Visit note: press-and-go dinosaur egg

The customer supplies toys to a large toy manufacturer, which reopens the price every year. They want a wheeled toy for children from three years: a dinosaur sitting in an egg, wearing the broken top of the shell as a cap. The child presses the cap and lets go; the dinosaur comes up again and the toy drives away. It has no battery and nothing to wind.

What they need:

- 200,000 toys a year.
- It must go into their existing carton, 100 x 100 x 145 mm inside, standing on its wheels with the dinosaur up.
- No more than 130 g, because freight is charged by weight.
- A three-year-old must manage the press with one hand: 15 N at most.
- One press should carry it at least 1 m over a smooth, level floor.
- It should stand on a 10 degree slope, facing any way, without falling over.
- Children lean on such toys. It must take 100 N straight down on the cap.
- It must pass EN 71-1. The tension test there is 90 N, and the test house will pull on whatever it can grip.
- Children will push it backward, hold the wheels, or pull the cap up while it tries to drive. None of this may strip the drive.
- Use is indoors, on floors with crumbs and the odd spill.

They are aiming at 1.90 euro ex works, packed, tools apart. As they expect to be asked for a few per cent less each year, small bought parts should come from more than one source, and assembly should need only simple hand fixtures. They don't want a painting line. Colours and face may be ours to propose.

How it is driven, what it is made of and who makes the pieces are left to us.

**Design reasoning**

**What the press has to pay for**

The press is the only source of energy. Over 1 m, a 110 g toy (1.08 N) with about 0.11 J at the wheels can afford an average drag of 0.11 N. I aim for 0.18 J stored, of which about 0.03 J goes in the clutch's lost travel and 0.04 J in the gears. The other cases are 100 N down on the cap, 90 N up on it, and a blocked or reversed drive.

**1. Store the press in a spring and drive on the way up**

- If the press itself drove the wheels, the hand would pin the toy to the floor.
- A flywheel holding 0.18 J at 3,000 rpm needs a steel disc of 20 mm radius and about 18 g, and the figure would still need a return spring.
- A compression spring does both jobs. It has 0.8 mm wire, 10.4 mm outside diameter and 18 active coils, at about 0.26 N/mm. Shortened from 80 mm to 64.5 mm it gives 4 N, and at 39.5 mm it gives 10.5 N. Over the 25 mm stroke that is 7.3 N x 25 mm = 0.18 J.

**2. Gear up, or the wheels spin**

- A rack working straight on a 10-tooth axle pinion of 3 mm pitch radius would push with 10.5 x 3 / 12.5 = 2.5 N. That is more than the toy weighs, so the wheels would spin.
- The train is therefore rack, 19-tooth idler, then 10/21, 10/21 and 10 teeth, module 0.6. One millimetre of rack gives 18.4 mm on the floor. The push falls to 0.57 N before losses, about 0.4 N after them.
- With 3 mm lost in the clutch, one press drives 22 x 18.4 = 0.4 m. Coasting must supply the rest.
- The gears are shifted out by 0.3 module to thicken their roots. Acetal and PA6 alternate, so like never runs on like.

**3. Let the wheels go after the stroke**

- With a fixed train, pressing would turn the wheels backward and the top stop would halt the toy. A ratchet would drag and click while coasting.
- Instead, the second gear's pin rides in two slots curved 15 degrees about the first gear, a travel of 2.4 mm. A sinking rack rolls that gear out of mesh; a rising rack pulls it in. The pair that opens has pointed teeth, with no flat lands to butt on.

**4. Let the axle slip before a tooth breaks**

- With the wheels held, 90 N on the cap would reach the first gear: 90 / (4.5 x 0.6 x 0.35) = 95 MPa, too much for PA6.
- The axle pinion therefore runs loose and pushes the leg of a small coil that grips a 4 mm drum on the axle. The coil is wound 0.25 mm under the drum. It slips at 196,000 x 0.00201 x (1/2.10 - 1/2.225) = 10.5 N mm.
- The spring asks 7.1 N mm at most, before losses. The slip moment corresponds to about 15.5 N at the rack, before friction.

**5. Three wheels under a light figure**

- Four wheels stand better on a slope but need another wheel and bearing, and one may hang clear. Three always touch.
- The driven tyres are 25 mm, on a 43.5 mm track, 18 mm behind the egg's axis. A 12 mm wheel runs 22 mm ahead of it.
- The nearest tipping line is 24.9 x 22 / 47.1 = 11.6 mm from the axis. With the centre of mass estimated 50 mm up, that gives 13 degrees. So the figure is hollow and the gearbox sits low.
- The rear wheels carry 0.59 N at rest and push with about 0.4 N. Hard plastic would slip, so the tyres are TPE.

**6. Keep leaning and pulling out of the gears**

- Down: the load runs from cap to head, figure, carrier and rack. The rack's foot then lands on the gearbox floor, and no tooth carries the lean. The rack's walls see about 100 / 46 = 2.2 MPa at the chamfered foot, where acetal yields at 65.
- Each rear wheel then takes 27.5 N. The axle's ends, necked to 2 mm, see 27.5 x 4.05 / 0.785 = 142 MPa, about half the 300 MPa at which drawn C10C steel yields.
- Up: the figure's 3 mm floor pulls on the rack's T-head. The rack lifts the carrier, whose flange meets a collar in the upper shell. Once the carrier has bent by 0.7 mm, a lug on the rack meets the gearbox and shares the pull.
- The carrier runs on six ribs, with 0.15 mm of play when raised, so the figure is guided high up as well as in the gearbox.
- The cap's post has an H-section. It bears in the crown and between the head screw's bosses, which keeps a pull on the rim from prising at the screw.

**7. Buy little, paint nothing**

The price aim settles these points. Colour is in the resin, and the eyes are raised rather than printed. All bearings are plain moulded holes. The axle is headed, not turned. All eleven screws are 2.2 x 9.5 mm, and the four pins are ISO 2338. There are no cables, boards or hoses.

**Making, at 200,000 a year**

- *Shells, cap, dinosaur halves, carrier, gearbox halves, hubs, small wheel, retainer:* injection-moulded ABS, mostly 1.5 mm walls, with draft on the cores. The shells part at the seam and the cap on its wavy rim.
- *Rack, sliding gear, axle pinion:* moulded acetal. The rack needs one long slide for its bore.
- *First and third gear:* moulded PA6, with bore and teeth in the same mould half so that they run true.
- *Tyres:* moulded TPE, stripped off the core.
- *Axle:* wire, necked, headed, knurled at both ends and nickel plated. The drum is held to ±0.03 mm.
- *Springs:* coiled. The slip coil is sorted for bore, because its grip sets the slip.

**Assembly and service**

1. Push the slip coil on the drum, then the pinion over its leg.
2. Stand two pins in the gearbox case. Add the third gear, axle, sliding gear with its pin, first gear and rack. Screw on the cover.
3. Stretch the tyres on the hubs and press the hubs on the axle.
4. Screw the small wheel and its pin into the lower shell under the retainer.
5. Stand the spring on its post, lower the gearbox over it and screw it down. A lug on the rack holds the spring's 4 N.
6. Set the carrier on the rack, close the dinosaur round the T-head and drive the body screw.
7. Lower the upper shell and drive three screws from below.
8. Insert the cap's post and drive the head screw. Press three times and check return and direction.

Egg, figure and front wheel come apart with one small cross-head driver. The gearbox opens only after a rear wheel is pulled off.

**Check against the brief**

- *Carton:* met as drawn; 90 x 90 x 130 mm with the figure raised. The higher cap that keeps fingers from being nipped may add 15 mm at most, which must be checked once it is drawn.
- *130 g:* estimated 110 g; to be weighed.
- *15 N press:* to be tested; 10.5 N from the spring, plus guide friction.
- *1 m:* to be tested; the estimated 1.4 m needs an average drag of no more than 0.11 / 1.4 = 0.08 N.
- *10 degree slope:* to be tested, with the higher cap; estimated 13 degrees with the present one.
- *100 N lean:* the rack and axle pass by calculation; the whole toy is to be tested.
- *EN 71-1, 90 N pull:* to be tested. The rack's neck has two 2.5 mm walls. When the pull is on the rim, walls of 1.8 mm would see an estimated 56 MPa against a yield of 65, a margin of only 1.16. The thicker ones see 56 x 1.8 / 2.5 = 40 MPa, a margin of 1.6, where 1.5 is usual. Whether the tyres stay on the hubs, and the hubs on the axle, is open; the hold of bead and knurl must be worked out before release.
- *EN 71-1, nipped fingers:* missed. A press brings the cap from 30 mm above the egg's rim to 5 mm, through the sizes that catch a finger. Still to be worked out are a cap at least 7 mm higher and the shape of head and snout where they pass the rim.
- *Abuse of the drive:* to be tested. Tolerances spread the slip from 7 to 14 N mm, so the loosest coil relies on gear losses to hold at full spring force.
- *Spills:* to be tested. A 2.3 mm hole drains the shell, but the windows are open to crumbs. Whether these reach the gears through the gearbox's openings must be tested too.
- *No painting line:* met; colour is in the resin.
- *Bought parts from several sources:* met; screws and pins are standard sizes.
- *Simple hand fixtures:* to be tested, above all for pressing on the wheels.
- *1.90 euro:* not costed; the choices in decision 7 and the three-wheel layout serve it.

Three more weak spots remain, and all three stay open. The gaps between cap, snout and egg can nip a finger, though only the child's own hand closes them. As that hand may lean with 100 N, figure and cap must be reshaped before release so that every such gap stays under 5 mm or over 12 mm through the whole stroke; a higher cap will cost some slope margin. The model still lacks this reshaping. The clutch may now and then ride tip on tip as it takes up, which can cost a press its metre; tooth tips and slot angle must be settled on trial gears. At full push the front wheel is nearly unloaded, so the nose may lift at the start; the axle's place must be worked out again from the weighed parts.



design.py (build123d, millimetres) builds the pieces and their assembly, and ends with product, the parts list, where each made piece names the folder of its shop programs. Its other words: bodies: what moves as one, the first standing still; joins: how the copies of a body hold; joints: a tree, each at 0 in the pose drawn; after: joints that move first; flexible: thin and springy; stops: copies that meet at the end of a range; couples: gears, screws, belts and cables; followers: pushed along until they touch; rolls: how it runs on the floor; springs: their two ends; order: each copy with the way it comes from, and how far; show: about six seconds of the product at work; along: threaded on before the wire is fixed; pushed: stays until it is moved on; yearly: how many are made in a year; spec: the ratings, loads, sizes and flows of such a product; tolerances: datums, sizes and fits that matter, by piece. Part 1 of 2:

FILE: design.py
"""Press-and-go dinosaur egg: pressing the cap loads a spring, and the rising rack drives the two rear wheels."""
from math import acos, atan, atan2, cos, degrees, hypot, pi, radians, sqrt, tan

from build123d import *

# The axle lies along X and the toy runs toward -Y. Heights are above the floor unless their name says otherwise.

# ---- Moulding and fastening
WALL = 1.5
RIB = 1.1
DRAFT, FREE_DRAFT = 0.6, 1.5  # on cores and guides; where nothing has to fit
SLOPE = tan(radians(DRAFT))
PLAY = 0.2  # running fits, on the diameter
SCREW_D, SCREW_LENGTH, SCREW_HEAD_D = 2.2, 9.5, 4.2  # pan-head tapping screw ST2.2
SCREW_HEAD_HEIGHT, SCREW_HEAD_SIDE, SCREW_CROWN_D, SCREW_POINT = 1.83, 1.06, 2.8, 1.76
RECESS_SPAN, RECESS_WIDTH, RECESS_DEPTH = 2.2, 0.5, 1  # for a PH0 driver
PILOT_D, CLEARANCE_D = 1.8, 2.5
BOSS_D = 4.6
SCREW_GRIP = 2  # from a screw's head to the joint face
PEG_D, PEG_LENGTH = 1.8, 2
LEAD_IN = 0.3
PEG_PLAY, PEG_DRAFT = 0.1, 3
GUSSET_LENGTH = 10

# ---- Egg
EGG_R = 45
BASE_Z = 4
SEAM_Z = 36
DOME_HEIGHT = 64  # from the seam to the tip of the closed egg
BOWL = [(0, BASE_Z), (19.5, BASE_Z), (36.5, BASE_Z), (43.3, 9), (44.4, 16.5), (EGG_R, SEAM_Z)]  # Bezier poles: radius, height
DOME = [(EGG_R, 0), (44, 39.5), (24.5, DOME_HEIGHT), (0, DOME_HEIGHT)]  # Bezier poles: radius, height over the seam
SEAM_REVEAL = 0.2
LIP_INNER_R, LIP_OUTER_R, LIP_HEIGHT, LIP_PLAY = 42.3, 43.55, 1.5, 0.3
WAVES = 8
CRACK_APEX = 24  # the wavy crack lies on a cone with its tip this far over the seam
CRACK_ANGLE, CRACK_SWING = 53, 4.5
CRACK_RISES = (10, 44)  # over the cone's tip: one inside the wall and one outside
RIM_RADIUS = 0.55
CAP_LIFT = 30
HEIGHT = SEAM_Z + CAP_LIFT + DOME_HEIGHT

# ---- Underside
WINDOW_X, WINDOW_WIDTH, WINDOW_LENGTH, WINDOW_RADIUS = 21.75, 14.5, 27, 1.5
SLOT_LENGTH, SLOT_WIDTH, SLOT_RADIUS = 15.5, 5.4, 2.2
NUB_R, NUB_Z, NUB_END, NUB_RADIUS = 2.8, 5.2, 6.8, 1.2
DRAIN_D, DRAIN_AT = 2.3, (17.5, -18.5)
WELLS = [(-25.6, -23), (25.6, -23), (0, 35.2)]
WELL_D = 5.6
EDGE_RADIUS = 0.3  # round the windows and the wells
WELL_SEAT_Z = 50
WELL_WALL, WELL_SOCKET = 1.2, 1.2
WELL_TUBE_D, WELL_GUSSET_Z = 8.2, 24
POST_Z = WELL_SEAT_Z + SCREW_GRIP
POST_PILOT_DEPTH, POST_FREE = 17, 4  # the post's end stands clear of its gusset

# ---- Wheels
TYRE_D, TYRE_WIDTH, TYRE_RADIUS = 25, 7.5, 0.6
TYRE_STRETCH = 0.6  # the bore is moulded this much under the hub
HUB_D, HUB_WIDTH, HUB_RIM, HUB_RIBS = 22, 7.7, 1.0, 8
HUB_RING_D, HUB_RING_DEPTH = 14, 0.6
HUB_BOSS_D, HUB_BOSS_OUT, HUB_WEB = 5.5, 2.4, 1.2
HUB_TAPER, HUB_STEP = 0.08, 0.4  # of the tyre's seat; width of the ring's sloping sides
BEAD_WIDTH, BEAD_HEIGHT = 2, 0.6  # square-shouldered, so that the tyre can't ride up it
TRACK = 2 * WINDOW_X
AXLE_Y, AXLE_Z = 18, TYRE_D / 2
AXLE_D, AXLE_LENGTH, AXLE_PRESS = 2.5, 47, 0.03
STUB_D, STUB_CONE = 2, 30  # the axle's ends are necked: their knurls, 2.3 over the crests, pass through pinion and bearings untouched
KNURL_LENGTH, ENTRY_D = 5.5, AXLE_D + 0.06
SMALL_D, SMALL_WIDTH, SMALL_HUB_D, SMALL_HUB_WIDTH = 12, 4, 4, 4.8
SMALL_RECESS_D, SMALL_RECESS_DEPTH = 7, 0.7
SMALL_Y, SMALL_Z = -22, SMALL_D / 2
SMALL_PIN_D, SMALL_PIN_LENGTH = 2, 10  # ISO 2338
CRADLE, CRADLE_Z = (13.2, 4.8), 8.5
RETAINER_X, RETAINER_Z, RETAINER_WALL = 9.8, 15, 1.2
RETAINER_ROOM, RETAINER_CORNER, RETAINER_TAB, RETAINER_LEG = (5.6, 13.6), 2, 7, 2

# ---- Gear train
MODULE, PRESSURE_ANGLE, SHIFT, BACKLASH = 0.6, 20, 0.3, 0.12  # every gear is shifted out, which thickens its roots
FIRST_TEETH, PINION_TEETH, WHEEL_TEETH = 19, 10, 21
WHEEL_FORM, PINION_FORM = (1, 1.3), (0.9, 1.3)  # addendum and dedendum, in modules
CLUTCH_WHEEL_FORM, CLUTCH_PINION_FORM = (1.2, 1.4), (1.05, 1.6)  # the pair that drops into mesh has pointed teeth, with no lands to butt on
ROOT_RADIUS = 0.18
PIN_D, PIN_LENGTH, PIN_SEAT_PLAY = 1.5, 16, 0.02  # ISO 2338
PIN_END_PLAY = 0.4  # at each end; the standard lets a pin be 0.5 longer
THIRD_PIN_X = 3.5  # that pin lies toward the case, as its gear does
FIRST_R = MODULE * FIRST_TEETH / 2
MESH_1, MESH_2, MESH_3 = (-4.5, 0), (0.4, 3.2), (3.6, 6.6)  # the three planes of teeth along X
GEAR_HUB_D, SLEEVE_D, PINION_HUB_D = 4, 3, 4.4
FIRST_RECESS_D, FIRST_WEB, WHEEL_RECESS_D = 7.6, 1.8, 8.8
HUB_PROUD, END_PLAY = 0.3, 0.15
CLUTCH_ANGLE, CLUTCH_SWING = -42, 15  # where the sliding gear lies about the first gear, and how far it lifts out

# ---- Slip clutch
# The axle pinion runs loose on the axle and drives it through a coil that is wound 0.25 under the axle's drum. The drive pushes the coil's
# leg the way that opens it, so it slips at its own bending moment, 10.5 N mm, greased or dry. The main spring asks 7 N mm at most.
# A toy that is dragged backward, or whose cap is pulled up with the wheels held, slips at 16 N on the rack, or 22 N with the gears' friction.
DRUM_D, DRUM_X = 4, (-2.6, 1.3)
DRUM_FLANGE_D, DRUM_FLANGE = 4.8, 0.6  # the coil is pushed on as far as this
SLIP_WIRE, SLIP_COILS, SLIP_PITCH, SLIP_GRIP, SLIP_LEG = 0.45, 5, 0.5, 0.25, 3.1
DRUM_BAND, SLIP_BAND = 0.03, 0.05  # plus or minus, on the plated drum and on the coil's free bore: the two set the grip
SLIP_R = (DRUM_D + SLIP_WIRE) / 2
SLIP_LEG_X = DRUM_X[1] - LEAD_IN - SLIP_WIRE / 2
CUP_D, CUP_BORE, CUP_X = 7.1, 5.3, (-0.7, 3)  # the pinion's cup, whose notch takes the leg
NOTCH_WIDTH, NOTCH_ANGLE = 2.2, -38

# ---- Plunger
STROKE = 25
FLOOR_Z = 8  # inside the gearbox
RACK_SIZE, RACK_HEIGHT, RACK_ROOF, RACK_BORE = 14, 39, 2, 11.7
RACK_TEETH, RACK_TEETH_WIDTH, RACK_BORE_CORNER = 16, 9, 1.5
RACK_PITCH = pi * MODULE
RACK_OVERRUN = 1.5  # fully pressed, the top tooth still lies this far over the first gear's axis: the rack never leaves mesh
RACK_Z = FLOOR_Z + STROKE
RACK_DATUM = RACK_SIZE / 2 + WHEEL_FORM[1] * MODULE
RACK_TIP, RACK_TIP_PLAY = RACK_DATUM + WHEEL_FORM[0] * MODULE, 0.7  # in the gearbox's top opening
PLINTH, NECK, NECK_CORE, T_HEAD = 10, 6.4, 1.4, 3  # the neck's two walls, 2.5 each, take a pull on the cap's rim
KEEPER_WIDTH, KEEPER_HEIGHT, KEEPER_OUT = 4, 2, 1.4
SPRING_D, SPRING_WIRE, SPRING_COILS, SPRING_FREE = 10.4, 0.8, 18, 80
SPRING_Z = BASE_Z + WALL  # it stands on the shell, and the closed gearbox is lowered over it
SPRING_FITTED = RACK_Z + RACK_HEIGHT - RACK_ROOF - SPRING_Z
SPRING_POST_SPAN, SPRING_POST_RIB, SPRING_POST_Z = 7.8, 1.6, 36
SPRING_POST_TIP, SPRING_POST_POINT, SPRING_HOLE = 5, 25, 11.2
DECK_Z = RACK_Z + RACK_HEIGHT  # underside of the carrier's deck
CARRIER_R, CARRIER_FLANGE_R, CARRIER_DEPTH, CARRIER_FLUTE_R, CARRIER_RIB_DEPTH = 32.1, 33.8, 5.5, 6.5, 3
CARRIER_SKIRT, CARRIER_RIB, CARRIER_RIB_X = 1.3, 1.2, 10.7
COLLAR_Z = DECK_Z - CARRIER_DEPTH + WALL
COLLAR_R, COLLAR_WALL = CARRIER_R + 0.4, 1.3
GUIDES, GUIDE_PLAY, GUIDE_LEAD_IN = 6, 0.15, 2  # ribs in the upper shell, on which the carrier's flange runs through the whole stroke
GUIDE_Z = COLLAR_Z - WALL - STROKE - GUIDE_LEAD_IN


def centres(count, other):
    """The distance between two shifted gears in mesh."""
    alpha = working = radians(PRESSURE_ANGLE)
    involute = tan(alpha) - alpha + 4 * SHIFT * tan(alpha) / (count + other)
    for _ in range(100):
        working = atan(involute + working)
    return MODULE * (count + other) / 2 * cos(alpha) / cos(working)


# ---- Shaft places as (y, z)
FIRST_CENTRES, STAGE_CENTRES = centres(FIRST_TEETH, PINION_TEETH), centres(WHEEL_TEETH, PINION_TEETH)
FIRST_AT = Vector(RACK_DATUM + FIRST_R + SHIFT * MODULE, 37)
SLIDING_AT = FIRST_AT + Vector(FIRST_CENTRES, 0).rotate(Axis.Z, CLUTCH_ANGLE)
TOP_TOOTH = FIRST_AT.Y + RACK_OVERRUN - FLOOR_Z  # over the rack's foot
AXLE_AT = Vector(AXLE_Y, AXLE_Z)
SPAN = SLIDING_AT - AXLE_AT
# The third gear lies behind the line from axle to sliding gear, so that the sliding gear's teeth sweep into it from the side.
THIRD_AT = AXLE_AT + (SPAN.normalized() * STAGE_CENTRES).rotate(Axis.Z, -degrees(acos(SPAN.length / 2 / STAGE_CENTRES)))

# ---- Gearbox
BOX_INNER = RACK_SIZE / 2 + 0.2
BOX_OUTER = BOX_INNER + WALL
BOX_FRONT, BOX_BOTTOM, BOX_TOP = -BOX_OUTER - 0.05, FLOOR_Z - WALL - 0.05, 46
BOX_BACK = 31
BOX_OUTLINE = [(BOX_FRONT, BOX_BOTTOM), (21, BOX_BOTTOM), (BOX_BACK, 18), (BOX_BACK, 37.5), (21, BOX_TOP), (BOX_FRONT, BOX_TOP)]
BOX_CORNER = 3
BOX_SCREWS = [(-11.8, 41.5), (28.2, 10.8)]
BOX_PEGS = [(-11.2, 20), (21, 43)]
BOX_LUG_D, BOX_LUG_LENGTH, BOX_PEG_BOSS_D = 5.4, 8.5, 4
RAIL_X, RAIL_THICKNESS = RACK_TEETH_WIDTH / 2 + 0.4, 2
AXLE_BOSS_D, BEARING_LENGTH = 5.5, 3
HUB_X = (TRACK - HUB_WIDTH) / 2
AXLE_BOSS_X = HUB_X - HUB_BOSS_OUT - 0.4
EAR_X, EAR_Z, EAR_WIDTH, EAR_END, EAR_BOSS_D = 12, 15, 9, 15, 5.4
KEEL_X, KEEL_Z, KEEL_END = BOX_OUTER + 0.2 + RIB / 2, 11, 13
SEAT_RIBS_Y = (-7, 7, 18)

# ---- Dinosaur; its heights are over the carrier's deck
FIGURE_Z = DECK_Z + WALL
HEAD_R, HEAD_HEIGHT = 21.3, 32
SNOUT, SNOUT_HEIGHT, SNOUT_FULLNESS = (18, 27.5, 11), 21.5, 0.7  # half width, length and half height
FACE_BLEND = 3
FOOT = 3  # the floor under the rack's T-head, which takes a pull on the cap
NAPE = 13
TRUNK = (17, 16.5, 19)
OVERSHOOT = 0.4  # each half's round forms are centred past the seam, which drafts its rim
EYE, EYE_X, EYE_HEIGHT, EYE_PROUD = (4.2, 5.8), 11, 34.3, 0.4
PUPIL, PUPIL_X = (2.3, 3.4), 10.2
NOSTRIL_D, NOSTRIL_X, NOSTRIL_HEIGHT = 2, 4, 26.5
MOUTH_HALF, MOUTH_HEIGHT, MOUTH_SAG, MOUTH_WIDTH, CARVE_DEPTH = 13, 21.5, 3.5, 1.2, 0.5
ARM, ARM_X, ARM_HEIGHT, ARM_Y, ARM_TILT = (4.5, 8, 2.1), 8, 5.5, -9.5, 25
SPINE, SPINES = (1.4, 7.5, 3.4), [(13.5, 4), (14, 21.5), (17, 39.5)]  # y and height of each
FIGURE_SCREWS, FIGURE_PILOTS = [10.5, HEAD_HEIGHT], [11.5, 18.8]  # heights, and depths from the seam
FIGURE_PEG_X, FIGURE_PEG_HEIGHT, FIGURE_WELL_D = 15, 35, 4.8
TONGUE_WIDTH, TONGUE_THICKNESS, TONGUE_BELOW = 13, 1.7, 6
CHEEK_THICKNESS, CHEEK_TIP, CHEEK_ROOT = 0.9, 2, 9  # flanges on the tongue's edges; how far they stand out at its end and at the dome
TONGUE_SLOT, CHEEK_SLOT = 2.4, (1.8, 8.6)  # in the crown
BOSS_STARTS = (0, TONGUE_THICKNESS / 2)  # the head's bosses clamp the tongue between them
CAP_RING_R = 10.5
HEAD_Z = FIGURE_Z + HEAD_HEIGHT


# ---- Shared forms
def egg_form(poles, inset):
    """One half of the egg as a solid of revolution, inset from its outside and closed at the seam."""
    curve, seam = Edge.make_bezier(*poles), max(poles)[1]
    points = [curve @ (k / 20) + (curve % (k / 20)).rotate(Axis.Z, 90) * inset for k in range(21)]
    points = [(round(p.X, 4), seam if abs(p.Y - seam) < 0.1 else p.Y) for p in points]
    with BuildPart() as form:
        with BuildSketch(Plane.YZ.rotated((0, 0, 20))):
            with BuildLine():
                Spline(points, tangents=(curve % 0, curve % 1), tangent_scalars=(1, 1))
                Polyline(points[-1], (0, seam), points[0])
            make_face()
        revolve(axis=Axis.Z)
    return form.part


def bowl(inset=0):
    """The bottom of the egg, at its height over the floor."""
    return egg_form(BOWL, inset)


def dome(inset=0):
    """The top of the egg, standing on z = 0."""
    return egg_form(DOME, inset)


def crack():
    """The wavy cone that parts the cap from the egg, square to the wall; heights as in dome()."""
    steps = 8 * WAVES
    with BuildPart() as cone:
        for rise in CRACK_RISES:
            with BuildSketch(Plane.XY.offset(CRACK_APEX + rise)):
                with BuildLine():
                    reach = [rise * tan(radians(CRACK_ANGLE + CRACK_SWING * cos(2 * pi * WAVES * k / steps))) for k in range(steps)]
                    Spline([Vector(0, r).rotate(Axis.Z, 360 * k / steps) for k, r in enumerate(reach)], periodic=True)
                make_face()
        loft(ruled=True)
    return cone.part


def pin(diameter, start, end, mode=Mode.ADD, draft=DRAFT):
    """A round boss or core pin along the local Z. It has the diameter at start and narrows toward end; a negative draft widens it."""
    radii = [diameter / 2, diameter / 2 - abs(end - start) * tan(radians(draft))][:: 1 if end > start else -1]
    with Locations((0, 0, (start + end) / 2)):
        if draft:
            Cone(*radii, abs(end - start), mode=mode)
        else:
            Cylinder(diameter / 2, abs(end - start), mode=mode)


def hole(diameter, start, end, lead_in=0, draft=0):
    """A hole along the local Z, chamfered at start."""
    pin(diameter, start, end, Mode.SUBTRACT, draft)
    if lead_in:
        pin(diameter + 2 * lead_in, start, start + (lead_in + 0.05) * (1 if end > start else -1), Mode.SUBTRACT, 45)


def pilot(start, end):
    """The cored hole in which a tapping screw cuts its thread."""
    hole(PILOT_D, start, end, LEAD_IN, DRAFT)


def lobe(sizes, side, fullness=0.55):
    """Half an ellipsoid that points along Y to that side; a greater fullness makes it blunter. sizes: half width, length, half height."""
    with BuildPart() as form:
        with BuildSketch(Plane.ZY):
            with BuildLine():
                Bezier((-1, 0), (-1, side * fullness), (-fullness, side), (0, side))
                Polyline((0, side), (0, 0), (-1, 0))
            make_face()
        revolve(axis=Axis.Y)
        scale(by=sizes, about=(0, 0, 0))
    return form.part


def teeth(count, form, pointed=False):
    """The outline of an involute gear with a tooth on +X and rounded roots. Pointed teeth end in a small radius in place of a land."""
    alpha, pitch_r = radians(PRESSURE_ANGLE), MODULE * count / 2
    base_r, tip_r, root_r = pitch_r * cos(alpha), pitch_r + MODULE * (form[0] + SHIFT), pitch_r - MODULE * (form[1] - SHIFT)
    half = (MODULE * (pi / 2 + 2 * SHIFT * tan(alpha)) - BACKLASH / 2) / (2 * pitch_r) + tan(alpha) - alpha

    def flank(r, side):
        roll = acos(min(base_r / r, 1))
        return Vector(r, 0).rotate(Axis.Z, side * degrees(half - tan(roll) + roll))

    radii = [base_r + (tip_r - base_r) * (k / 4) ** 2 for k in range(5)]
    with BuildSketch() as tooth:
        with BuildLine():
            below, above = [Spline([flank(r, side) for r in radii]) for side in (-1, 1)]
            if pointed:
                TangentArc(below @ 1, above @ 1, tangent=below % 1)
            else:
                ThreePointArc(below @ 1, (tip_r, 0), above @ 1)
            Polyline(below @ 0, (root_r / 2, (below @ 0).Y), (root_r / 2, (above @ 0).Y), above @ 0)
        make_face()
    with BuildSketch() as outline:
        Circle(root_r)
        with PolarLocations(0, count):
            add(tooth.sketch)
        fillet([v for v in outline.vertices() if hypot(v.X, v.Y) < root_r + 0.01], ROOT_RADIUS)
    return outline.sketch


# ---- Egg
def gussets(edge, root):
    """A web from each screw post outward to the wall, thickening from its free edge to its root"""
    with BuildPart() as webs:
        for x, y in WELLS:
            with BuildSketch(Plane.XY.offset(edge)):
                with PolarLocations(hypot(x, y) + GUSSET_LENGTH / 2, 1, degrees(atan2(y, x))):
                    Rectangle(GUSSET_LENGTH, RIB)
            extrude(amount=root - edge, taper=-DRAFT)
    return webs.part


def spring_post():
    """The cross that keeps the spring straight; its pointed tip finds the spring"""
    with BuildPart() as post:
        for turn in (0, 90):
            with BuildSketch(Plane.XY.offset(BASE_Z)):
                Rectangle(SPRING_POST_SPAN, SPRING_POST_RIB, rotation=turn)
            extrude(amount=SPRING_POST_Z - BASE_Z, taper=DRAFT)
        pin(SPRING_POST_TIP, SPRING_POST_Z, 0, Mode.INTERSECT, -SPRING_POST_POINT)
    return post.part


def make_lower_shell():
    """Origin: on the floor, under the middle of the egg."""
    outside, in_wall = bowl(), bowl(WALL / 2)
    with BuildPart() as room:
        add(bowl(WALL))
        pin(2 * LIP_INNER_R, SEAM_Z, 0, Mode.INTERSECT)
    with BuildPart() as fittings:
        with Locations(*WELLS):
            pin(WELL_TUBE_D, BASE_Z, SEAM_Z)
        add(gussets(WELL_GUSSET_Z, BASE_Z))
        with BuildSketch(Plane.XY.offset(KEEL_Z)):  # keels that locate the gearbox
            with Locations(*[(side * KEEL_X, (SMALL_Y + KEEL_END) / 2) for side in (-1, 1)]):
                Rectangle(RIB, KEEL_END - SMALL_Y)
        extrude(amount=BASE_Z - KEEL_Z, taper=-DRAFT)
        with BuildSketch(Plane.XY.offset(BOX_BOTTOM)):  # the gearbox's seat
            with Locations(*[(0, y) for y in SEAT_RIBS_Y]):
                Rectangle(2 * KEEL_X, RIB)
        extrude(amount=BASE_Z - BOX_BOTTOM)
        for side in (-1, 1):
            with Locations((side * EAR_X, 0)):
                pin(EAR_BOSS_D, EAR_Z, BASE_Z, draft=-DRAFT)
            with Locations((side * RETAINER_X, SMALL_Y)):
                pin(BOSS_D, RETAINER_Z, BASE_Z, draft=-DRAFT)
        add(spring_post())
        add(in_wall, mode=Mode.INTERSECT)
    with BuildPart() as nubs:
        with Locations((0, SMALL_Y, NUB_Z)):
            Cylinder(NUB_R, 2 * NUB_END, rotation=(0, 90, 0))
        fillet(nubs.edges().filter_by(GeomType.CIRCLE), NUB_RADIUS)
    with BuildPart() as lip:  # locates the upper shell
        pin(2 * LIP_OUTER_R, SEAM_Z, SEAM_Z + LIP_HEIGHT)
        chamfer(lip.faces().sort_by(Axis.Z)[-1].edges(), LEAD_IN)
        hole(2 * LIP_INNER_R, SEAM_Z, SEAM_Z + LIP_HEIGHT, draft=-DRAFT)
    with BuildPart() as shell:
        add(outside)
        chamfer(shell.edges().filter_by(GeomType.CIRCLE).sort_by(Axis.Z)[-1], SEAM_REVEAL)
        add(room.part, mode=Mode.SUBTRACT)
        add(lip.part)
        add(fittings.part)
        with Locations(*WELLS):
            pin(WELL_TUBE_D - 2 * SLOPE * (SEAM_Z - BASE_Z), SEAM_Z, POST_Z + WELL_SOCKET)
            pin(WELL_D, 2 * BASE_Z, WELL_SEAT_Z, Mode.SUBTRACT)
            pin(WELL_D, 2 * BASE_Z, 0, Mode.SUBTRACT, -DRAFT)
            hole(CLEARANCE_D, WELL_SEAT_Z, POST_Z)
            hole(BOSS_D + PLAY, POST_Z + WELL_SOCKET, POST_Z, LEAD_IN)
        add(nubs.part)
        with BuildSketch(Plane.XY.offset(CRADLE_Z)):  # cradle for the small wheel's pin
            with Locations((0, SMALL_Y)):
                Rectangle(*CRADLE)
        extrude(amount=NUB_Z - CRADLE_Z, taper=-DRAFT)
        with BuildSketch():
            with Locations((-WINDOW_X, AXLE_Y), (WINDOW_X, AXLE_Y)):
                RectangleRounded(WINDOW_WIDTH, WINDOW_LENGTH, WINDOW_RADIUS)
            with Locations(DRAIN_AT):
                Circle(DRAIN_D / 2)
        extrude(amount=TYRE_D, mode=Mode.SUBTRACT)
        skin = max((face for face in shell.faces() if face.bounding_box().max.Z < SEAM_Z), key=lambda face: face.bounding_box().size.X)
        fillet([edge for wire in skin.inner_wires() if abs(wire.center().X) > NUB_END or wire.center().Y > 0 for edge in wire.edges()], EDGE_RADIUS)
        with BuildSketch(Plane.XY.offset(NUB_Z)):
            with Locations((0, SMALL_Y)):
                RectangleRounded(SLOT_WIDTH, SLOT_LENGTH, SLOT_RADIUS)
        extrude(amount=NUB_Z, both=True, taper=-DRAFT, mode=Mode.SUBTRACT)
        add(pin_groove(), mode=Mode.SUBTRACT)
        for side in (-1, 1):
            with Locations((side * EAR_X, 0)):
                pilot(EAR_Z, EAR_Z - SCREW_LENGTH + 0.5)
            with Locations((side * RETAINER_X, SMALL_Y)):
                pilot(RETAINER_Z, RETAINER_Z - SCREW_LENGTH + 1)
    return shell.part


def pin_groove():
    """The room in the cradle for the small wheel's pin and the retainer's legs; the toy's weight holds the pin up against the legs"""
    with BuildPart() as groove:
        with BuildSketch(Plane.YZ):
            with Locations((SMALL_Y, SMALL_Z + SMALL_PIN_D - PLAY / 2)):
                SlotCenterToCenter(2 * SMALL_PIN_D, SMALL_PIN_D + PLAY, rotation=90)
        extrude(amount=SMALL_PIN_LENGTH / 2 + PLAY, both=True)
    return groove.part


def guide_ribs(top):
    """The ribs that guide the carrier's flange from the collar down, at their heights over the seam"""
    foot, collar_z, r = GUIDE_Z - SEAM_Z, COLLAR_Z - SEAM_Z, CARRIER_FLANGE_R + GUIDE_PLAY
    with BuildPart() as ribs:
        with BuildSketch(Plane.XY.offset(foot)):
            with PolarLocations((COLLAR_R + EGG_R) / 2, GUIDES):
                Rectangle(EGG_R - COLLAR_R - COLLAR_WALL, RIB)
        extrude(amount=top - foot, taper=-DRAFT)
        pin(2 * r, collar_z, foot, Mode.SUBTRACT, -DRAFT)
        pin(2 * r, foot + 1.5 * GUIDE_LEAD_IN, foot, Mode.SUBTRACT, -15)
    return ribs.part


def make_upper_shell():
    """Origin: the middle of the seam."""
    collar_z, post_z, top = COLLAR_Z - SEAM_Z, POST_Z - SEAM_Z, 0.75 * DOME_HEIGHT
    with BuildPart() as fittings:
        pin(2 * (COLLAR_R + COLLAR_WALL), collar_z, top, draft=-FREE_DRAFT)
        add(guide_ribs(top - 2))
        hole(2 * COLLAR_R, collar_z, top, LEAD_IN, FREE_DRAFT)
        with Locations(*WELLS):
            pin(BOSS_D, post_z, top, draft=-DRAFT)
        add(gussets(post_z + POST_FREE, top - 1))
        add(dome(WALL * 0.75), mode=Mode.INTERSECT)
    with BuildPart() as shell:
        add(dome())
        chamfer(shell.edges().filter_by(GeomType.CIRCLE).sort_by(Axis.Z)[0], SEAM_REVEAL)
        add(dome(WALL), mode=Mode.SUBTRACT)
        add(crack(), mode=Mode.SUBTRACT)  # the rim matches the cap's
        fillet([e for e in shell.edges() if e.bounding_box().min.Z > CRACK_APEX and e.length > EGG_R], RIM_RADIUS)
        hole(2 * (LIP_OUTER_R + LIP_PLAY), 0, LIP_HEIGHT + PLAY)
        add(fittings.part)
        with Locations(*WELLS):
            pilot(post_z, post_z + POST_PILOT_DEPTH)
    return shell.part


CAP_SEAM = SEAM_Z + CAP_LIFT - HEAD_Z  # where the dome's foot lies under the cap's origin


def make_cap():
    """Origin: the centre of the head, where the head screw passes through the tongue.
    Tongue and cheeks make an H-post. It bears in the crown and between the screw's bosses, so a pull on the rim doesn't prise at the screw"""
    lowered, tip = Pos(0, 0, CAP_SEAM), CAP_SEAM + DOME_HEIGHT
    with BuildPart() as post:
        with BuildSketch(Plane.XY.offset(-TONGUE_BELOW)):
            Rectangle(TONGUE_WIDTH, TONGUE_THICKNESS - 2 * SLOPE * TONGUE_BELOW)
            with GridLocations(TONGUE_WIDTH, 1, 2, 1):
                Rectangle(CHEEK_THICKNESS, 2 * CAP_RING_R)
        extrude(amount=tip + TONGUE_BELOW, taper=-DRAFT)
        with BuildSketch(Plane.YZ):
            Polygon((-CHEEK_TIP, -TONGUE_BELOW), (CHEEK_TIP, -TONGUE_BELOW), (CHEEK_ROOT, tip), (-CHEEK_ROOT, tip), align=None)
        extrude(amount=TONGUE_WIDTH, both=True, mode=Mode.INTERSECT)
    with BuildPart() as fittings:  # the ring that sits on the head, and the ribs that tie the post to it
        with BuildSketch(Plane.XY.offset(HEAD_R / 2)):
            Rectangle(2 * CAP_RING_R + RIB, CHEEK_THICKNESS)
            with GridLocations(TONGUE_WIDTH, 1, 2, 1):
                Rectangle(CHEEK_THICKNESS, 2 * sqrt((CAP_RING_R + RIB / 2) ** 2 - (TONGUE_WIDTH / 2) ** 2) - CHEEK_THICKNESS / 2)
            Circle(CAP_RING_R + RIB / 2, mode=Mode.INTERSECT)
        extrude(amount=tip - HEAD_R / 2, taper=-DRAFT)
        with BuildPart():
            pin(2 * (CAP_RING_R + RIB), HEAD_R / 2, tip, draft=-DRAFT)
            pin(2 * CAP_RING_R, HEAD_R / 2, tip, Mode.SUBTRACT)
        Sphere(HEAD_R, mode=Mode.SUBTRACT)
        add(post.part)
        add(lowered * dome(WALL / 2), mode=Mode.INTERSECT)
    with BuildPart() as cap:
        add(lowered * dome())
        add(lowered * dome(WALL), mode=Mode.SUBTRACT)
        add(lowered * crack(), mode=Mode.INTERSECT)
        fillet([e for e in cap.edges() if e.length > 2 * EGG_R], RIM_RADIUS)
        add(fittings.part)
        with Locations(Plane.XZ):
            hole(CLEARANCE_D, -TONGUE_THICKNESS, TONGUE_THICKNESS)
    return cap.part


# ---- Dinosaur
def figure_form(side, inset=0):
    """Half the figure as one solid, inset from the outside: trunk, head, and snout (side -1, the front) or nape (side 1)."""
    cheeks = (SNOUT[0], SNOUT[1] if side < 0 else NAPE, SNOUT[2])
    with BuildPart() as form:
        with Locations((0, -side * OVERSHOOT, 0)):
            add(lobe(tuple(s - inset for s in TRUNK), side))
            with Locations((0, 0, SNOUT_HEIGHT)):
                add(lobe(tuple(s - inset for s in cheeks), side, SNOUT_FULLNESS))
            with Locations((0, 0, HEAD_HEIGHT)):
                Sphere(HEAD_R - inset, rotation=(90, 0, 90))
        split(bisect_by=Plane(origin=(0, 0, FOOT * inset / WALL), z_dir=(0, -side * SLOPE, 1)))
        split(bisect_by=figure_plane(side))
        if not inset:
            flat = form.faces().filter_by(GeomType.PLANE).edges()
            creases = [e for e in form.edges() - flat if e.bounding_box().size.X > 1]
            fillet(creases, FACE_BLEND)
    return form.part


def figure_slots():
    """The ways in for the rack's neck and the cap's post."""
    with BuildPart() as slots:
        Box(NECK + PLAY, PLINTH + PLAY, 3 * FOOT)
        with Locations((0, 0, HEAD_HEIGHT + HEAD_R)):
            Box(TONGUE_WIDTH, TONGUE_SLOT, 8 * WALL)
        with BuildSketch(Plane.XZ):
            with Locations(*[(side * TONGUE_WIDTH / 2, HEAD_HEIGHT + HEAD_R) for side in (-1, 1)]):
                Rectangle(CHEEK_SLOT[0], 8 * WALL)
        extrude(amount=CHEEK_SLOT[1], both=True, taper=DRAFT)
    return slots.part


def figure_half(side):
    with BuildPart() as half:
        add(figure_form(side))
        add(figure_form(side, WALL), mode=Mode.SUBTRACT)
        add(figure_slots(), mode=Mode.SUBTRACT)
    return half.part


def figure_plane(side):
    """The seam's plane, its Z pointing into that half; local x is across and local y is up for the front, down for the back."""
    return Plane(origin=(0, 0, 0), x_dir=(1, 0, 0), z_dir=(0, side, 0))


def crown_rib(side):
    """The web that ties the head screw's boss to the crown, so that a pull on the cap doesn't bend the boss"""
    with BuildPart() as rib:
        with BuildSketch(figure_plane(side).offset(TONGUE_THICKNESS)):
            with Locations((0, -side * (HEAD_HEIGHT + HEAD_R / 2))):
                Rectangle(RIB - 0.1, HEAD_R)
        extrude(amount=HEAD_R, taper=-DRAFT)
    return rib.part


def make_dinosaur_front():
    """Origin: the middle of the figure's foot."""
    with BuildPart() as fittings:
        with Locations(figure_plane(-1)):
            for height, start in zip(FIGURE_SCREWS, BOSS_STARTS):
                with Locations((0, height)):
                    pin(BOSS_D, start, SNOUT[1], draft=-DRAFT)
            with Locations((-FIGURE_PEG_X, FIGURE_PEG_HEIGHT), (FIGURE_PEG_X, FIGURE_PEG_HEIGHT)):
                pin(PEG_D + 1, 0, HEAD_R, draft=-DRAFT)
        add(crown_rib(-1))
        add(figure_form(-1, WALL / 2), mode=Mode.INTERSECT)
    eyes = []
    for size, x, proud in ((EYE, EYE_X, EYE_PROUD), (PUPIL, PUPIL_X, 2 * EYE_PROUD)):
        with BuildPart() as pads:
            with BuildSketch(figure_plane(-1)):
                with Locations((-x, EYE_HEIGHT), (x, EYE_HEIGHT)):
                    Ellipse(*size)
            extrude(amount=2 * HEAD_R)
            with Locations((0, OVERSHOOT, HEAD_HEIGHT)):
                Sphere(HEAD_R + proud, mode=Mode.INTERSECT)
                Sphere(HEAD_R - WALL / 2, mode=Mode.SUBTRACT)
        eyes.append(pads.part)
    with BuildPart() as carving:  # mouth and nostrils
        with BuildSketch(figure_plane(-1).offset(TRUNK[1])):
            with BuildLine():
                smile = SagittaArc((-MOUTH_HALF, MOUTH_HEIGHT), (MOUTH_HALF, MOUTH_HEIGHT), -MOUTH_SAG)
            SlotArc(smile, MOUTH_WIDTH)
            with Locations((-NOSTRIL_X, NOSTRIL_HEIGHT), (NOSTRIL_X, NOSTRIL_HEIGHT)):
                Circle(NOSTRIL_D / 2)
        extrude(amount=SNOUT[1])
        with Locations((0, OVERSHOOT + CARVE_DEPTH, SNOUT_HEIGHT)):
            add(lobe(SNOUT, -1, SNOUT_FULLNESS), mode=Mode.SUBTRACT)
    with BuildPart() as arms:
        with Locations(*[Location((side * ARM_X, ARM_Y, ARM_HEIGHT), (0, -side * ARM_TILT, 0)) for side in (-1, 1)]):
            add(lobe(ARM, -1))
        add(figure_form(-1, WALL / 2), mode=Mode.SUBTRACT)
    with BuildPart() as front:
        add(figure_half(-1))
        for feature in (*eyes, arms.part, fittings.part):
            add(feature)
        add(carving.part, mode=Mode.SUBTRACT)
        with Locations(figure_plane(-1)):
            for height, start, end in zip(FIGURE_SCREWS, BOSS_STARTS, FIGURE_PILOTS):
                with Locations((0, height)):
                    pilot(start, end)
            with Locations((-FIGURE_PEG_X, FIGURE_PEG_HEIGHT), (FIGURE_PEG_X, FIGURE_PEG_HEIGHT)):
                pin(PEG_D, 0, -PEG_LENGTH, draft=PEG_DRAFT)
    return front.part


def make_dinosaur_back():
    """Origin: the middle of the figure's foot."""
    with BuildPart() as fittings:
        with Locations(figure_plane(1)):
            for height, start in zip(FIGURE_SCREWS, BOSS_STARTS):
                with Locations((0, -height)):
                    pin(FIGURE_WELL_D + 2 * WELL_WALL, start, HEAD_R, draft=-DRAFT)
            with Locations((-FIGURE_PEG_X, -FIGURE_PEG_HEIGHT), (FIGURE_PEG_X, -FIGURE_PEG_HEIGHT)):
                pin(PEG_D + 2 * RIB, 0, HEAD_R, draft=-DRAFT)
        add(crown_rib(1))
        add(figure_form(1, WALL / 2), mode=Mode.INTERSECT)
    with BuildPart() as spines:
        with Locations(*[(0, y, height) for y, height in SPINES]):
            add(lobe(SPINE, 1))
        add(figure_form(1, WALL / 2), mode=Mode.SUBTRACT)
    with BuildPart() as back:
        add(figure_half(1))
        add(fittings.part)
        add(spines.part)
        with Locations(figure_plane(1)):
            for height in FIGURE_SCREWS:
                with Locations((0, -height)):
                    pin(FIGURE_WELL_D, SCREW_GRIP, HEAD_R + 1, Mode.SUBTRACT, -DRAFT)
                    hole(CLEARANCE_D, 0, SCREW_GRIP)
            with Locations((-FIGURE_PEG_X, -FIGURE_PEG_HEIGHT), (FIGURE_PEG_X, -FIGURE_PEG_HEIGHT)):
                hole(PEG_D + PEG_PLAY, 0, 4 * PEG_LENGTH, PLAY, DRAFT)
    return back.part


def carrier_outline(radius, inset=0):
    """A disc with a flute round each of the three posts, wide enough to pass the screw wells with the plunger twisted through all its play."""
    with BuildSketch() as outline:
        Circle(radius - inset)
        with Locations(*WELLS):
            Circle(CARRIER_FLUTE_R + inset, mode=Mode.SUBTRACT)
    return outline.sketch


def make_figure_carrier():
    """The floor that the dinosaur sits on; its flange is the top stop. Origin: under the middle of the deck"""
    with BuildPart() as carrier:
        with BuildSketch(Plane.XY.offset(-CARRIER_DEPTH)):
            add(carrier_outline(CARRIER_R))
        extrude(amount=CARRIER_DEPTH + WALL, taper=FREE_DRAFT)
        chamfer(carrier.faces().sort_by(Axis.Z)[-1].edges(), 2 * LEAD_IN)
        with BuildSketch(Plane.XY.offset(-CARRIER_DEPTH)):
            add(carrier_outline(CARRIER_FLANGE_R))
            Circle(CARRIER_R - RIB / 2, mode=Mode.SUBTRACT)
            with Locations(*WELLS):
                Circle(CARRIER_FLUTE_R + PLAY, mode=Mode.SUBTRACT)
        extrude(amount=WALL)
        with BuildSketch(Plane.XY.offset(-CARRIER_DEPTH)):
            add(carrier_outline(CARRIER_R, CARRIER_SKIRT))
        extrude(amount=CARRIER_DEPTH, taper=FREE_DRAFT, mode=Mode.SUBTRACT)
        with BuildSketch():  # stiffening ribs, clear of the gearbox
            with GridLocations(2 * CARRIER_RIB_X, 1, 2, 1):
                Rectangle(CARRIER_RIB, 2 * sqrt((CARRIER_R - WALL / 2) ** 2 - CARRIER_RIB_X**2))
        extrude(amount=-CARRIER_RIB_DEPTH, taper=FREE_DRAFT)
        with BuildSketch():
            Rectangle(PLINTH + PLAY, PLINTH + PLAY)
        extrude(amount=WALL, mode=Mode.SUBTRACT)
        chamfer(carrier.edges(Select.LAST).group_by(Axis.Z)[0], LEAD_IN)
    return carrier.part


# ---- Drive
def make_rack():
    """A hollow column with teeth on its back and a T-head for the figure. Origin: the middle of its open foot."""
    flank = tan(radians(PRESSURE_ANGLE))
    neck_z = RACK_HEIGHT + WALL
    head_z = neck_z + FOOT + PLAY
    with BuildPart() as rack:
        with BuildSketch(Plane.XZ):
            Rectangle(RACK_SIZE, RACK_HEIGHT, align=(Align.CENTER, Align.MIN))
        extrude(amount=RACK_SIZE / 2, both=True, taper=DRAFT)
        with BuildSketch(Plane.XZ):
            with Locations((0, RACK_HEIGHT - 1)):
                Rectangle(PLINTH, WALL + 0.9, align=(Align.CENTER, Align.MIN))
                Rectangle(NECK, head_z - RACK_HEIGHT + 2, align=(Align.CENTER, Align.MIN))
            with Locations((0, head_z)):
                Rectangle(PLINTH, T_HEAD, align=(Align.CENTER, Align.MIN))
        extrude(amount=PLINTH / 2, both=True, taper=DRAFT)
        with BuildSketch(Plane.XZ):  # the neck is cored out to two walls
            with Locations((0, neck_z)):
                Rectangle(NECK_CORE, head_z - neck_z, align=(Align.CENTER, Align.MIN))
        extrude(amount=PLINTH / 2, both=True, taper=-DRAFT, mode=Mode.SUBTRACT)
        with BuildSketch(Plane.YZ):
            at_datum, depth = RACK_PITCH / 2 - BACKLASH / 2, RACK_TIP - RACK_SIZE / 2
            with Locations(*[(RACK_SIZE / 2, TOP_TOOTH - k * RACK_PITCH) for k in range(RACK_TEETH)]):
                root, tip = at_datum / 2 + (RACK_DATUM - RACK_SIZE / 2) * flank, at_datum / 2 - (RACK_TIP - RACK_DATUM) * flank
                Polygon((0, -root), (depth, -tip), (depth, tip), (0, root), align=None)
        extrude(amount=RACK_TEETH_WIDTH / 2, both=True)
        with Locations((0, -RACK_SIZE / 2, KEEPER_HEIGHT)):  # holds the rack in the gearbox until the egg is closed
            Box(KEEPER_WIDTH, KEEPER_OUT, KEEPER_HEIGHT, align=(Align.CENTER, Align.MAX, Align.CENTER))
        add(rack_bore(), mode=Mode.SUBTRACT)
    return rack.part


def rack_bore():
    """The spring's room in the rack, with a lead-in; the roof is cored out inside the spring's seat."""
    with BuildPart() as bore:
        with BuildSketch():
            RectangleRounded(RACK_BORE, RACK_BORE, RACK_BORE_CORNER)
        extrude(amount=RACK_HEIGHT - RACK_ROOF, taper=DRAFT)
        with BuildSketch():
            RectangleRounded(RACK_BORE + LEAD_IN * 2, RACK_BORE + LEAD_IN * 2, RACK_BORE_CORNER + LEAD_IN)
        extrude(amount=2 * LEAD_IN, taper=30)
        pin(SPRING_D - 4 * SPRING_WIRE, RACK_HEIGHT - RACK_ROOF, RACK_HEIGHT - 0.4)
    return bore.part


def make_main_spring():
    """A compression spring, 4 N fitted and 10.5 N pressed; drawn as the tube that its coils fill"""
    with BuildPart() as spring:
        with BuildSketch():
            Circle(SPRING_D / 2)
            Circle(SPRING_D / 2 - SPRING_WIRE, mode=Mode.SUBTRACT)
        extrude(amount=SPRING_FITTED)
    return spring.part


# Where each gear's hub begins and ends along its shaft; z = 0 of a gear lies in the gearbox's middle plane.
FIRST_HUB = (MESH_1[0] - HUB_PROUD, MESH_3[0])
SLIDING_HUB = (MESH_1[0] - HUB_PROUD, MESH_2[1])
THIRD_HUB = (MESH_2[0] - HUB_PROUD, MESH_3[1] + HUB_PROUD)
PINION_HUB = (DRUM_X[1] + END_PLAY, MESH_3[1] + HUB_PROUD)
AXLE_HUB = (DRUM_X[0], PINION_HUB[1])  # drum and pinion together locate the axle
FIRST_WEB_X = (sum(MESH_1) - FIRST_WEB) / 2


def make_first_gear():
    with BuildPart() as gear:
        with BuildSketch(Plane.XY.offset(MESH_1[0])):
            add(teeth(FIRST_TEETH, WHEEL_FORM))
        extrude(amount=MESH_1[1] - MESH_1[0])
        hole(FIRST_RECESS_D, MESH_1[0], FIRST_WEB_X)
        hole(FIRST_RECESS_D, MESH_1[1], FIRST_WEB_X + FIRST_WEB)
        pin(GEAR_HUB_D, FIRST_HUB[0], FIRST_WEB_X, draft=0)
        pin(SLEEVE_D, FIRST_HUB[1], FIRST_WEB_X, draft=-DRAFT)
        hole(PIN_D + PLAY, *FIRST_HUB, PLAY)
    return gear.part


def make_sliding_gear():
    with BuildPart() as gear:
        with BuildSketch(Plane.XY.offset(MESH_1[0])):
            add(teeth(PINION_TEETH, PINION_FORM))
        extrude(amount=MESH_2[0] - MESH_1[0])
        with BuildSketch(Plane.XY.offset(MESH_2[0])):
            add(teeth(WHEEL_TEETH, CLUTCH_WHEEL_FORM, pointed=True))
        extrude(amount=MESH_2[1] - MESH_2[0])
        hole(WHEEL_RECESS_D, MESH_2[1], MESH_2[0] + WALL)
        pin(GEAR_HUB_D, *SLIDING_HUB, draft=0)
        hole(PIN_D + PLAY, *SLIDING_HUB, PLAY)
    return gear.part


def make_third_gear():
    with BuildPart() as gear:
        with BuildSketch(Plane.XY.offset(MESH_2[0])):
            add(teeth(PINION_TEETH, CLUTCH_PINION_FORM, pointed=True))
        extrude(amount=MESH_3[0] - MESH_2[0])
        with BuildSketch(Plane.XY.offset(MESH_3[0])):
            add(teeth(WHEEL_TEETH, WHEEL_FORM))
        extrude(amount=MESH_3[1] - MESH_3[0])
        hole(WHEEL_RECESS_D, MESH_3[1], MESH_3[0] + WALL)
        pin(GEAR_HUB_D, *THIRD_HUB, draft=0)
        hole(PIN_D + PLAY, *THIRD_HUB, PLAY)
    return gear.part


def make_axle_pinion():
    """It runs loose on the plain part of the axle; its cup lies over the slip spring and pushes that spring's leg."""
    with BuildPart() as gear:
        with BuildSketch(Plane.XY.offset(CUP_X[1])):
            add(teeth(PINION_TEETH, PINION_FORM))
        extrude(amount=MESH_3[1] - CUP_X[1])
        pin(PINION_HUB_D, MESH_3[1], PINION_HUB[1], draft=0)
        pin(CUP_D, CUP_X[1], CUP_X[0])
        hole(CUP_BORE, CUP_X[0], PINION_HUB[0])
        with BuildSketch(Plane.XY.offset(PINION_HUB[0])):
            with PolarLocations(CUP_D / 2, 1, NOTCH_ANGLE):
                Rectangle(CUP_D / 2, NOTCH_WIDTH)
        extrude(amount=CUP_X[0] - PINION_HUB[0], mode=Mode.SUBTRACT)
        hole(AXLE_D + PLAY / 2, *PINION_HUB, PLAY)
    return gear.part


def make_slip_spring():
    """A left-hand coil with one straight leg, drawn as it sits on the drum."""
    with BuildPart() as spring:
        with BuildLine() as wire:
            coil = Helix(SLIP_PITCH, SLIP_COILS * SLIP_PITCH, SLIP_R, center=(0, 0, SLIP_LEG_X - SLIP_COILS * SLIP_PITCH), lefthand=True)
        with BuildSketch(Plane(coil @ 0, z_dir=coil % 0)):
            Circle(SLIP_WIRE / 2)
        sweep(path=wire.line, is_frenet=True)
        extrude(spring.faces().filter_by(GeomType.PLANE).sort_by(Axis.Z)[-1], SLIP_LEG)
    return spring.part


STUB_X = AXLE_LENGTH / 2 - LEAD_IN - KNURL_LENGTH  # where the necked ends begin


def axle_profile():
    """Half the axle's section as (radius, z), from end to end."""
    end, cone = AXLE_LENGTH / 2, (AXLE_D - STUB_D) / 2 / tan(radians(STUB_CONE))
    stub = [(AXLE_D / 2, STUB_X - cone), (STUB_D / 2, STUB_X), (STUB_D / 2, end - LEAD_IN), (STUB_D / 2 - LEAD_IN, end), (0, end)]
    r, (left, right) = DRUM_D / 2, DRUM_X
    flange = [(AXLE_D / 2, left), (DRUM_FLANGE_D / 2 - PLAY, left), (DRUM_FLANGE_D / 2, left + PLAY), (DRUM_FLANGE_D / 2, left + DRUM_FLANGE)]
    drum = [(r, left + DRUM_FLANGE), (r, right - LEAD_IN), (r - LEAD_IN, right), (AXLE_D / 2, right)]
    return [*[(radius, -z) for radius, z in stub[::-1]], *flange, *drum, *stub]


def make_drive_axle():
    """Straight knurls on both ends rise about 0.15 and bite into the hubs' bores; drawn smooth"""
    with BuildPart() as axle:
        with BuildSketch(Plane.XZ):
            Polygon(*axle_profile(), align=None)
        revolve(axis=Axis.Z)
    return axle.part


def box_outline(inset=0):
    with BuildSketch() as outline:
        Polygon(*BOX_OUTLINE, align=None)
        fillet([v for v in outline.vertices() if v.X > 0], BOX_CORNER)
        if inset:
            offset(amount=-inset, kind=Kind.INTERSECTION)
    return outline.sketch


def box_lug(centre, diameter):
    """A rounded tab that stands square to the nearest of the gearbox's walls."""
    way = box_outline(WALL / 2).wire().closest_points(centre)[0] - Vector(centre)
    with BuildSketch() as lug:
        with Locations(centre):
            Circle(diameter / 2)
            Rectangle(way.length, diameter, rotation=degrees(atan2(way.Y, way.X)), align=(Align.MIN, Align.CENTER))
    return lug.sketch


def clutch_slot(width):
    """The slot of the sliding gear's pin, curved about the first gear so that those two stay in mesh. Its lower end has no play: it sets the backlash to the third gear."""
    short = degrees((PLAY / 2 - PIN_SEAT_PLAY) / FIRST_CENTRES)
    with BuildSketch() as slot:
        with BuildLine():
            track = CenterArc(FIRST_AT, FIRST_CENTRES, CLUTCH_ANGLE + short, CLUTCH_SWING - short)
        SlotArc(track, width)
    return slot.sketch


def keeper_slot():
    """The way of the rack's keeper in the front wall."""
    with BuildPart() as slot:
        with Locations((BOX_FRONT - 0.2, FLOOR_Z + 0.7)):
            Box(WALL + 1, STROKE + 1.5 * KEEPER_HEIGHT, KEEPER_WIDTH + 0.6, align=(Align.MIN, Align.MIN, Align.CENTER))
    return slot.part

def gearbox_half(side):
    """What case (side 1) and cover (side -1) share. X and Y are the toy's Y and Z; z = 0 is the joint face."""
    end, in_wall, pin_end = (side + 1) // 2, side * (BOX_INNER + WALL / 2), side * (PIN_LENGTH / 2 + PIN_END_PLAY)
    with BuildPart() as half:
        for inset, depth, mode in ((0, BOX_OUTER, Mode.ADD), (WALL, BOX_INNER, Mode.SUBTRACT)):
            for z in (0, depth):
                with BuildSketch(Plane.XY.offset(side * z)):
                    add(box_outline(inset + SLOPE * z))
            loft(ruled=True, mode=mode)
        with BuildSketch():  # the rack's way out
            with Locations((BOX_FRONT + WALL, BOX_TOP - WALL)):
                Rectangle(RACK_TIP + RACK_TIP_PLAY - BOX_FRONT - WALL, 4 * WALL, align=(Align.MIN, Align.CENTER))
        extrude(amount=side * BOX_INNER, taper=DRAFT, mode=Mode.SUBTRACT)
        with BuildSketch(Plane.XY.offset(side * RAIL_X)):  # rail behind the rack
            with Locations((BOX_INNER, FLOOR_Z - WALL / 2)):
                Rectangle(RAIL_THICKNESS, BOX_TOP - FLOOR_Z + WALL / 2 - 0.1, align=Align.MIN)
        extrude(amount=in_wall - side * RAIL_X)
        with Locations(Plane.XZ.offset(-FLOOR_Z)):  # the main spring passes through the floor
            hole(SPRING_HOLE, FLOOR_Z - BOX_BOTTOM, -1, 2 * LEAD_IN)
        for centre, hub, diameter in ((FIRST_AT, FIRST_HUB, GEAR_HUB_D), (THIRD_AT, THIRD_HUB, GEAR_HUB_D), (AXLE_AT, AXLE_HUB, AXLE_BOSS_D - 0.2)):
            with Locations(centre):
                pin(diameter, in_wall, hub[end] + side * END_PLAY)
        with BuildSketch(Plane.XY.offset(in_wall)):
            add(clutch_slot(GEAR_HUB_D))
        extrude(amount=SLIDING_HUB[end] + side * END_PLAY - in_wall, taper=DRAFT)
        with BuildSketch(Plane.XY.offset(side * BOX_OUTER)):  # pads close the pin holes from outside
            add(clutch_slot(GEAR_HUB_D))
            with Locations(FIRST_AT):
                Circle(GEAR_HUB_D / 2)
        extrude(amount=pin_end + side * (RIB - BOX_OUTER))
        if side > 0:
            with Locations(THIRD_AT):
                pin(GEAR_HUB_D + PLAY, BOX_OUTER, THIRD_PIN_X + pin_end + RIB)
        with Locations(AXLE_AT):
            pin(AXLE_BOSS_D, side * BOX_OUTER, side * AXLE_BOSS_X)
            hole(AXLE_D + PLAY, side * AXLE_BOSS_X, 0)  # the axle bears close to the wheel; further in it runs clear
            pin(AXLE_D + 2 * PLAY, side * (AXLE_BOSS_X - BEARING_LENGTH), 0, Mode.SUBTRACT, -DRAFT)
            pin(AXLE_D + 2 * PLAY, side * (AXLE_BOSS_X - BEARING_LENGTH), side * (AXLE_BOSS_X - BEARING_LENGTH + PLAY), Mode.SUBTRACT, 45)
        for centre, hub, x in ((FIRST_AT, FIRST_HUB, 0), (THIRD_AT, THIRD_HUB, THIRD_PIN_X)):
            with Locations(centre):  # straight seats, in which the pins stand upright until the cover is on
                hole(PIN_D + PIN_SEAT_PLAY, hub[end] + side * END_PLAY, x + pin_end, LEAD_IN)
        with BuildSketch(Plane.XY.offset(pin_end)):
            add(clutch_slot(PIN_D + PLAY))
        extrude(amount=-pin_end, taper=-DRAFT, mode=Mode.SUBTRACT)
        for centre in BOX_SCREWS:
            with BuildSketch():
                add(box_lug(centre, BOX_LUG_D))
            extrude(amount=BOX_LUG_LENGTH if side > 0 else -SCREW_GRIP, taper=DRAFT)
        with BuildSketch():
            add(box_lug(BOX_PEGS[0], BOX_PEG_BOSS_D))
        extrude(amount=side * 2 * PEG_LENGTH, taper=DRAFT)
        with Locations(BOX_PEGS[1]):
            pin(BOX_PEG_BOSS_D - 0.2, 0, in_wall, draft=-DRAFT)
        add(keeper_slot(), mode=Mode.SUBTRACT)
        with BuildSketch(Plane.XY.offset(side * BOX_OUTER)):  # the ear that is screwed to the shell
            with Locations((0, EAR_Z + SCREW_GRIP / 2)):
                Rectangle(EAR_WIDTH, SCREW_GRIP + 2 * SLOPE * (EAR_X - BOX_OUTER))
        extrude(amount=side * (EAR_END - BOX_OUTER), taper=DRAFT)
        with BuildSketch(Plane.XZ.offset(-EAR_Z + 1)):
            with Locations((0, side * (EAR_X + 2))):
                SlotCenterToCenter(4, CLEARANCE_D, rotation=90)
        extrude(amount=-2 * SCREW_GRIP, mode=Mode.SUBTRACT)
    return half.part


def make_gearbox_case():
    with BuildPart() as case:
        add(gearbox_half(1))
        with Locations(*BOX_SCREWS):
            pilot(0, BOX_LUG_LENGTH)
        with Locations(BOX_PEGS[0]):
            hole(PEG_D + PEG_PLAY, 0, 2 * PEG_LENGTH, PLAY, DRAFT)
        with Locations(BOX_PEGS[1]):
            hole(PEG_D + PEG_PLAY, 0, BOX_INNER, PLAY, DRAFT)
    return case.part


def make_gearbox_cover():
    with BuildPart() as cover:
        add(gearbox_half(-1))
        with Locations(*BOX_SCREWS):
            hole(CLEARANCE_D, 0, -SCREW_GRIP)
        with Locations(*BOX_PEGS):
            pin(PEG_D, 0, PEG_LENGTH, draft=PEG_DRAFT)
    return cover.part


# ---- Wheels
def bead_section(radius):
    """The middle of the hub's rim as (radius, z): a square bead that locks in a groove of the tyre."""
    return [(radius, -BEAD_WIDTH / 2), (radius + BEAD_HEIGHT, -BEAD_WIDTH / 2), (radius + BEAD_HEIGHT, BEAD_WIDTH / 2), (radius, BEAD_WIDTH / 2)]


def make_hub():
    """Origin: the middle of the wheel; +Z is the ringed outer face."""
    r, face = HUB_D / 2, HUB_WIDTH / 2
    web, boss_end, floor = face - HUB_RING_DEPTH - HUB_WEB, -face - HUB_BOSS_OUT, (AXLE_LENGTH - TRACK) / 2
    with BuildPart() as hub:
        with BuildSketch(Plane.XZ) as section:
            with BuildLine():
                Polyline((0, web), (r - HUB_RIM - 0.3, web + HUB_RING_DEPTH), (r - HUB_RIM - 0.1, -face), (r - HUB_TAPER, -face), *bead_section(r), (r - HUB_TAPER, face), (HUB_RING_D / 2, face),
                         (HUB_RING_D / 2 - HUB_STEP, face - HUB_RING_DEPTH), (0, face - HUB_RING_DEPTH), close=True)
            make_face()
            fillet(section.vertices().group_by(Axis.Y)[-1].sort_by(Axis.X)[-1], 0.4)
        revolve(axis=Axis.Z)
        pin(HUB_BOSS_D, web + 0.6, boss_end, draft=FREE_DRAFT)
        with BuildSketch(Plane.XY.offset(-face + 1)):
            with PolarLocations((r - HUB_RIM / 2 + HUB_BOSS_D / 2 - 0.6) / 2, HUB_RIBS, 10):
                Rectangle(r - HUB_RIM / 2 - HUB_BOSS_D / 2 + 0.6, RIB)
        extrude(amount=web + face - 0.2, taper=-DRAFT)
        hole(STUB_D - AXLE_PRESS, boss_end, floor)
        shoulder = STUB_X - TRACK / 2 - PLAY  # up to here the bore takes the axle's full diameter, and steers the knurl in
        pin(ENTRY_D, shoulder, boss_end, Mode.SUBTRACT, -FREE_DRAFT)
        pin(ENTRY_D, shoulder, shoulder + 2 * LEAD_IN, Mode.SUBTRACT, STUB_CONE)
    return hub.part


def make_tyre():
    """As moulded: it is stretched onto the hub."""
    bore, side = (HUB_D - TYRE_STRETCH) / 2, TYRE_WIDTH / 2
    with BuildPart() as tyre:
        with BuildSketch(Plane.XZ) as section:
            with BuildLine():
                Polyline((bore, -side), *bead_section(bore), (bore, side), (TYRE_D / 2, side), (TYRE_D / 2, -side), close=True)
            make_face()
            fillet(section.vertices().group_by(Axis.X)[-1], TYRE_RADIUS)
        revolve(axis=Axis.Z)
    return tyre.part


def make_small_wheel():
    with BuildPart() as wheel:
        with BuildSketch(Plane.XZ):
            SlotOverall(SMALL_D, SMALL_WIDTH)
            split(bisect_by=Plane.YZ)
        revolve(axis=Axis.Z)
        for side in (-1, 1):
            hole(SMALL_RECESS_D, side * SMALL_WIDTH / 2, side * (SMALL_WIDTH / 2 - SMALL_RECESS_DEPTH))
        Cylinder(SMALL_HUB_D / 2, SMALL_HUB_WIDTH)
        hole(SMALL_PIN_D + PLAY, SMALL_HUB_WIDTH / 2, -SMALL_HUB_WIDTH / 2, PLAY)
    return wheel.part


def make_wheel_retainer():
    """A hood over the small wheel whose two legs bear on the pin. Origin: the middle of its plate's underside"""
    hood = [size + 2 * RETAINER_WALL for size in RETAINER_ROOM]
    with BuildPart() as retainer:
        with BuildSketch():
            SlotCenterToCenter(2 * RETAINER_X, RETAINER_TAB)
            RectangleRounded(*[size + 2 * PLAY for size in hood], RETAINER_CORNER)
        extrude(amount=SCREW_GRIP)
        with BuildSketch():
            RectangleRounded(*hood, RETAINER_CORNER)
            RectangleRounded(*RETAINER_ROOM, RETAINER_CORNER - RETAINER_WALL, mode=Mode.SUBTRACT)
        extrude(amount=CRADLE_Z + PLAY - RETAINER_Z, taper=DRAFT)
        with BuildSketch():
            with GridLocations(SMALL_PIN_LENGTH - RETAINER_LEG, 1, 2, 1):
                Rectangle(RETAINER_LEG, SMALL_PIN_D)
        extrude(amount=SMALL_Z + SMALL_PIN_D / 2 - RETAINER_Z, taper=DRAFT)
        with GridLocations(2 * RETAINER_X, 1, 2, 1):
            hole(CLEARANCE_D, 0, SCREW_GRIP)
    return retainer.part


# ---- Bought parts
def make_screw():
    """The thread is drawn as a plain shank"""
    with BuildPart() as screw:
        with BuildSketch(Plane.XZ):
            with BuildLine():
                shank = [(0, -SCREW_LENGTH), (0.2, -SCREW_LENGTH), (SCREW_D / 2, SCREW_POINT - SCREW_LENGTH), (SCREW_D / 2, 0)]
                head = [(SCREW_HEAD_D / 2, 0), (SCREW_HEAD_D / 2, SCREW_HEAD_SIDE), (SCREW_CROWN_D / 2, SCREW_HEAD_HEIGHT), (0, SCREW_HEAD_HEIGHT)]
                Polyline(*shank, *head, close=True)
            make_face()
        revolve(axis=Axis.Z)
        with BuildSketch(Plane.XY.offset(SCREW_HEAD_HEIGHT)):
            Rectangle(RECESS_SPAN, RECESS_WIDTH)
            Rectangle(RECESS_WIDTH, RECESS_SPAN)
        extrude(amount=-RECESS_DEPTH, mode=Mode.SUBTRACT)
    return screw.part


def dowel(diameter, length):
    with BuildPart() as piece:
        Cylinder(diameter / 2, length, align=(Align.CENTER, Align.CENTER, Align.MIN))
        chamfer(piece.edges().filter_by(GeomType.CIRCLE), diameter / 10)
    return piece.part


def make_gear_pin():
    return dowel(PIN_D, PIN_LENGTH)


def make_wheel_pin():
    return dowel(SMALL_PIN_D, SMALL_PIN_LENGTH)


# ---- Placing
def meshed(at, count, driver_at, driver_count, driver_phase):
    """The angle at which a gear's teeth fall into its driver's."""
    line = degrees(atan2(at.Y - driver_at.Y, at.X - driver_at.X))
    return line + 180 - 180 / count + (line - driver_phase) * driver_count / count


FIRST_PHASE = 180 + degrees((FIRST_AT.Y - RACK_Z - TOP_TOOTH + RACK_PITCH / 2) % RACK_PITCH / FIRST_R)
SLIDING_PHASE = meshed(SLIDING_AT, PINION_TEETH, FIRST_AT, FIRST_TEETH, FIRST_PHASE)
